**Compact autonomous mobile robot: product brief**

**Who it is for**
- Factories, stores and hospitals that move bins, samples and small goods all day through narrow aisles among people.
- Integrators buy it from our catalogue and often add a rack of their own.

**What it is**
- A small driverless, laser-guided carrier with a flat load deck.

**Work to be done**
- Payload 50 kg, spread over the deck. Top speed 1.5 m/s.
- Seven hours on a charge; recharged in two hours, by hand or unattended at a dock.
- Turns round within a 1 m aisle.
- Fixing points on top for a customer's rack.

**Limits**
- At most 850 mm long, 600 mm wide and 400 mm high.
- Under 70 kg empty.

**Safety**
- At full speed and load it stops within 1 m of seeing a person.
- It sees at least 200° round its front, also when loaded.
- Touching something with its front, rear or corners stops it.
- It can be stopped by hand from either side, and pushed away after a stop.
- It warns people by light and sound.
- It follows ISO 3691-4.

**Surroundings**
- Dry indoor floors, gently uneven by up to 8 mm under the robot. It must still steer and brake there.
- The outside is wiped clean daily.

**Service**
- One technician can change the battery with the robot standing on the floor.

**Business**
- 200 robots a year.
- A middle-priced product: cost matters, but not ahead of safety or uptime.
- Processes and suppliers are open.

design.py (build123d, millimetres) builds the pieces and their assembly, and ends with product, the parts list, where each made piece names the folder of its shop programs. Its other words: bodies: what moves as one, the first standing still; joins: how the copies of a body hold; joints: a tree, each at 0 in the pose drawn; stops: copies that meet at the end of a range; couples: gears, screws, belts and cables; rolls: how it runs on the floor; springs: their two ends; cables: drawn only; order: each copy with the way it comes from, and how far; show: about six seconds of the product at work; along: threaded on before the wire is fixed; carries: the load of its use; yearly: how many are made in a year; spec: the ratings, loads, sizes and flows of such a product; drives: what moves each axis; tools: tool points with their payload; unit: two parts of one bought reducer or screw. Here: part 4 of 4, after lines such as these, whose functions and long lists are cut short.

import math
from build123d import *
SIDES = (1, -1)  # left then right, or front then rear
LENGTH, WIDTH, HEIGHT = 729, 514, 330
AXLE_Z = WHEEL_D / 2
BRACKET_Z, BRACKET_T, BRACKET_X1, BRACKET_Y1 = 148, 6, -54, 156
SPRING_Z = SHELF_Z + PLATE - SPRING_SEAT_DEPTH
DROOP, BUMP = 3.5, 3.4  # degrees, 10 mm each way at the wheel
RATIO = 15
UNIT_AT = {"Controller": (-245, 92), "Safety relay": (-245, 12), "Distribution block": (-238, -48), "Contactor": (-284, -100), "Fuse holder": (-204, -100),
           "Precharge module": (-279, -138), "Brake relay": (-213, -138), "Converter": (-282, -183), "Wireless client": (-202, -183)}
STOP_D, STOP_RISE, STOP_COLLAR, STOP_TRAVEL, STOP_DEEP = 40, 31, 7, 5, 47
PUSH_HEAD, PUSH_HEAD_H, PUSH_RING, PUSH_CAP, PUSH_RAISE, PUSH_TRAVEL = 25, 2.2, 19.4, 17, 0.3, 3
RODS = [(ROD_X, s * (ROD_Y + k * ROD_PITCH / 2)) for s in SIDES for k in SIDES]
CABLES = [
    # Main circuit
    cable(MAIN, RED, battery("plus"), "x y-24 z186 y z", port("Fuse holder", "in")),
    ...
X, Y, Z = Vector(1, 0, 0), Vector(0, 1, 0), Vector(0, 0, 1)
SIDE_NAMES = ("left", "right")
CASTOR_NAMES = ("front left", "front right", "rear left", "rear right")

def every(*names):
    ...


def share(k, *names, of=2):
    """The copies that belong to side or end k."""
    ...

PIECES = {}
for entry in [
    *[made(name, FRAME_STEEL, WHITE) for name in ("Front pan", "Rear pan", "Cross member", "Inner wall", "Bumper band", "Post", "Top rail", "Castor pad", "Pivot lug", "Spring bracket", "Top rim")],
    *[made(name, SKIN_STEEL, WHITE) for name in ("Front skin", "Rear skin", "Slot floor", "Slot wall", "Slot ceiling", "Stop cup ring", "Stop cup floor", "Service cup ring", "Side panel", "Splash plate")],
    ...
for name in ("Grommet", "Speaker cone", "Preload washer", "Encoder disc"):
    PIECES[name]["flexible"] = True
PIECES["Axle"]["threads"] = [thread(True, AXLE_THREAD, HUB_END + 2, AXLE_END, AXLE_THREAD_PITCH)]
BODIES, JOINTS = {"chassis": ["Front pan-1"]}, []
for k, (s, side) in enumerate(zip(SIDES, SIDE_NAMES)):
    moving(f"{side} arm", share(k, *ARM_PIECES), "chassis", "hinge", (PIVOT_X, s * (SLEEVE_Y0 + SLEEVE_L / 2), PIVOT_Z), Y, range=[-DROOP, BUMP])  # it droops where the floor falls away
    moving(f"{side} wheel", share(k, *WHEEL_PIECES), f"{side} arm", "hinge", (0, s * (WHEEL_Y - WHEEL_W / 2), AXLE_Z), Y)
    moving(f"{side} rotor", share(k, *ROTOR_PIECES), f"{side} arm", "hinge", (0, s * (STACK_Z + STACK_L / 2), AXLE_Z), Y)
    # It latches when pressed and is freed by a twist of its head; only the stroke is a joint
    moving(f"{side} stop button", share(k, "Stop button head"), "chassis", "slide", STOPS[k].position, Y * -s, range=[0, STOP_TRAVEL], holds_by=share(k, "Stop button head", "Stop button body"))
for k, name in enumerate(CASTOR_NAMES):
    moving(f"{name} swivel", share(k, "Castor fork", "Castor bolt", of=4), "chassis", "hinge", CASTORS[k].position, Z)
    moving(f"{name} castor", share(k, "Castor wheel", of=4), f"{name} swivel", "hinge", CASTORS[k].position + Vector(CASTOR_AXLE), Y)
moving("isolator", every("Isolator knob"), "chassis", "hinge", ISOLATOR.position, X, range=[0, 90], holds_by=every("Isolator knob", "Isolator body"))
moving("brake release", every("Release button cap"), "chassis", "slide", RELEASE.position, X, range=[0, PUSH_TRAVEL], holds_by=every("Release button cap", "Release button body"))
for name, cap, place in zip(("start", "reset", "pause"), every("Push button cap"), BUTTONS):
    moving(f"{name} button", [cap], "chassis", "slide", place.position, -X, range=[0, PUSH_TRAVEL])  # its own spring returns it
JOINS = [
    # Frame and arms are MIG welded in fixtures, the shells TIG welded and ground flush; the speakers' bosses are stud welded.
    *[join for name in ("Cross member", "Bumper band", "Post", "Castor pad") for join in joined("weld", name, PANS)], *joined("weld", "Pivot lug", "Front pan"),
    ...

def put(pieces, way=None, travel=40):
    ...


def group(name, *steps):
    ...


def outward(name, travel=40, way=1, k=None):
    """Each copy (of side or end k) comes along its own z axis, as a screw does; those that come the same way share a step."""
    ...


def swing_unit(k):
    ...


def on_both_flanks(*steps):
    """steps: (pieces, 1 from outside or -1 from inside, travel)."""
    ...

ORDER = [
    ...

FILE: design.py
    put(["Bumper carrier-1"], X, 200), put(["Bumper carrier-2"], -X, 200), *outward("Carrier screw", 20),
    *[put(share(k, "Castor plate", "Castor fork", "Castor bolt", "Castor wheel", of=4), -Z, 60) for k in range(4)], *outward("Castor screw", 110),
    *swing_unit(0), *swing_unit(1),
    group("tray", put(every("Battery tray")), *outward("Tray clinch nut", 10)),
    put(["@tray"], Z, 170), *outward("Tray screw"), put(every("Battery mat"), Z, 170), put(every("Battery"), Z, 170),
    group("strap", put(every("Battery strap")), put(every("Battery pad"), -Z, 10)), put(["@strap"], Z, 170), *outward("Strap screw", 170),
    put(every("Servo drive", "Charge module"), Z, 220), *outward("Servo screw"), *outward("Module screw"), *outward("Riser", 20),
    group("charging contacts", put(every("Charging block")), *outward("Charging strip", 15), *outward("Strip screw", 20), *outward("Lug spacer", 15), *outward("Cable lug", 15), *outward("Lug screw", 20)),
    group("electronics", put(every("Electronics plate")), *outward("Unit clinch nut", 10), *outward("Board standoff", 15, -1), put(every(*UNIT_AT, "IO board"), Z),
          *outward("Unit screw", 70), *outward("Board screw", 20), put(["@charging contacts"], -X), *outward("Upstand screw", 20),
          put(every("Isolator body", "Isolator stud", "Isolator knob"), X), *outward("Isolator screw", 20), *outward("Tube lug", 20), *outward("Stud nut", 20),
          put(every("Release button body", "Release button cap"), -X, 50), put(every("Charging socket", "Service port"), -X), put(every("Release button nut", "Socket nut", "Service port nut"), X, 45)),
    {"put": ["@electronics"], "path": [list(Z * 5), list(X * -190)]}, *outward("Riser screw", 70),
    group("front shell", put(every("Slot floor")), put(every("Slot wall"), Z), put(every("Slot ceiling"), Z), put(every("Front skin"), X, 260), put(["Top rim-1"], Z),
          *[put(share(k, "Push button body", "Push button cap", of=3), X, 50) for k in range(3)], *outward("Push button nut", 45), *outward("Button label", 10)),
    put(["@front shell"], X, 260),
    group("rear shell", put(every("Rear skin")), *outward("Light clinch nut", 10), put(["Top rim-2"], Z),
          *on_both_flanks((["Stop cup ring"], -1, 30), (["Stop cup floor"], -1, 30)), put(every("Service cup ring"), X, 30),
          *on_both_flanks((["Stop button body", "Stop button head"], 1, 40), (["Stop button nut"], -1, 20), (["Stop button contacts"], -1, 20),
                          (["LED board"], 1, 15), (["Light lens"], 1, 15), (["Light screw"], 1, 25)),
          put(every("Antenna"), -X), put(every("Antenna nut"), X)),
    put(["@rear shell"], -X, 260), *outward("Shell screw", 20), *outward("Block screw", 20),
    group("scanner", put(every("Scanner bracket")), *outward("Bracket dowel", 15), *outward("Scanner pillar", 15), put(every("Laser scanner"), Z), *outward("Scanner screw", 65)),
    put(["@scanner"], -Z, 180), *outward("Bracket screw"),
    *[put(share(k, "Bumper edge", "Bumper switch"), X * e, 220) for k, e in enumerate(SIDES)],
    *[step for k, (s, side) in enumerate(zip(SIDES, SIDE_NAMES)) for step in (
        group(f"{side} panel", put(share(k, "Side panel")), put(share(k, "Speaker boss"), Y * -s, 15), put(share(k, "Speaker frame", "Speaker magnet", "Speaker cone", "Speaker terminals"), Y * -s), put(share(k, "Speaker screw"), Y * -s)),
        put([f"@{side} panel"], Y * s, 60))],
    *outward("Panel screw", 20), put(every("Deck"), Z), *outward("Deck screw", 20), *outward("Rim screw", 20),
]

MOTOR_RATED, MOTOR_PEAK, EFFICIENCY, TOP_SPEED, PAYLOAD_KG = 0.64, 1.5, 0.9, 1500, 50  # N m at 200 W (12 A) and at the drive's 30 A; mm a second
SWUNG_ROUND = {f"{name} swivel": 180 * s for name, s in zip(CASTOR_NAMES, SIDES * 2)}

product = {
    "name": "Compact laser-guided mobile robot, 50 kg",
    "yearly": 200,
    "pieces": PIECES,
    "bodies": BODIES,
    "joins": JOINS,
    "joints": JOINTS,
    "stops": [stop for k, side in enumerate(SIDE_NAMES) for stop in (
        {"joint": f"{side} arm", "at": -DROOP, "between": [f"Spring shelf-{k + 1}", share(k, "Guide rod")[0]]},
        {"joint": f"{side} arm", "at": BUMP, "between": share(k, "Spring shelf", "Bump stop")})],
    "couples": [{"follows": f"{side} rotor", "drive": f"{side} wheel", "ratio": RATIO, "between": share(k, "Reducer sun", "Reducer carrier"), "unit": True} for k, side in enumerate(SIDE_NAMES)],
    "drives": [{"joint": f"{side} wheel", "by": share(k, "Stator stack", "Rotor magnets"), "rated": round(MOTOR_RATED * RATIO * EFFICIENCY, 1), "peak": round(MOTOR_PEAK * RATIO * EFFICIENCY),
                "speed": round(math.degrees(TOP_SPEED / AXLE_Z)), "brake": True} for k, side in enumerate(SIDE_NAMES)],
    "springs": [{"copy": copy, "from": [f"{SIDE_NAMES[k // 2]} arm", [x, y, SPRING_Z]], "to": ["chassis", [x, y, BRACKET_Z]]} for k, (copy, (x, y)) in enumerate(zip(every("Suspension spring"), RODS))],
    "rolls": {"along": [1, 0, 0], "wheels": [[f"{side} wheel", f"Wheel tread-{k + 1}"] for k, side in enumerate(SIDE_NAMES)] + [[f"{name} castor", f"Castor wheel-{k + 1}"] for k, name in enumerate(CASTOR_NAMES)]},
    "tools": [{"on": "Deck-1", "at": [0, 0, HEIGHT], "payload_kg": PAYLOAD_KG}],
    "carries": [{"on": ["Deck-1"], "newtons": round(PAYLOAD_KG * 9.81)}],
    "cables": CABLES,
    "order": ORDER,
    "show": [{"move": {"start button": PUSH_TRAVEL}, "seconds": 0.2},
             {"move": {"start button": 0}, "seconds": 0.2},
             {"light": True, "seconds": 0.3},
             {"move": {"roll": -300}, "seconds": 2, "steady": True},
             {"move": {"roll": -200, **SWUNG_ROUND}, "seconds": 0.7},
             {"move": {"roll": 0, "left arm": BUMP}, "seconds": 0.6, "steady": True},
             {"move": {"roll": 200, "left arm": 0, "right arm": BUMP}, "seconds": 0.6, "steady": True},
             {"move": {"roll": 400, "right arm": 0}, "seconds": 0.6, "steady": True},
             {"move": {"roll": 500}, "seconds": 0.6},
             {"move": {"right stop button": STOP_TRAVEL}, "seconds": 0.5}],
    "spec": {"size": [LENGTH, WIDTH, HEIGHT], "grams": 56000,
             "volts": 25.6, "watts": 100, "run_hours": 7},
}
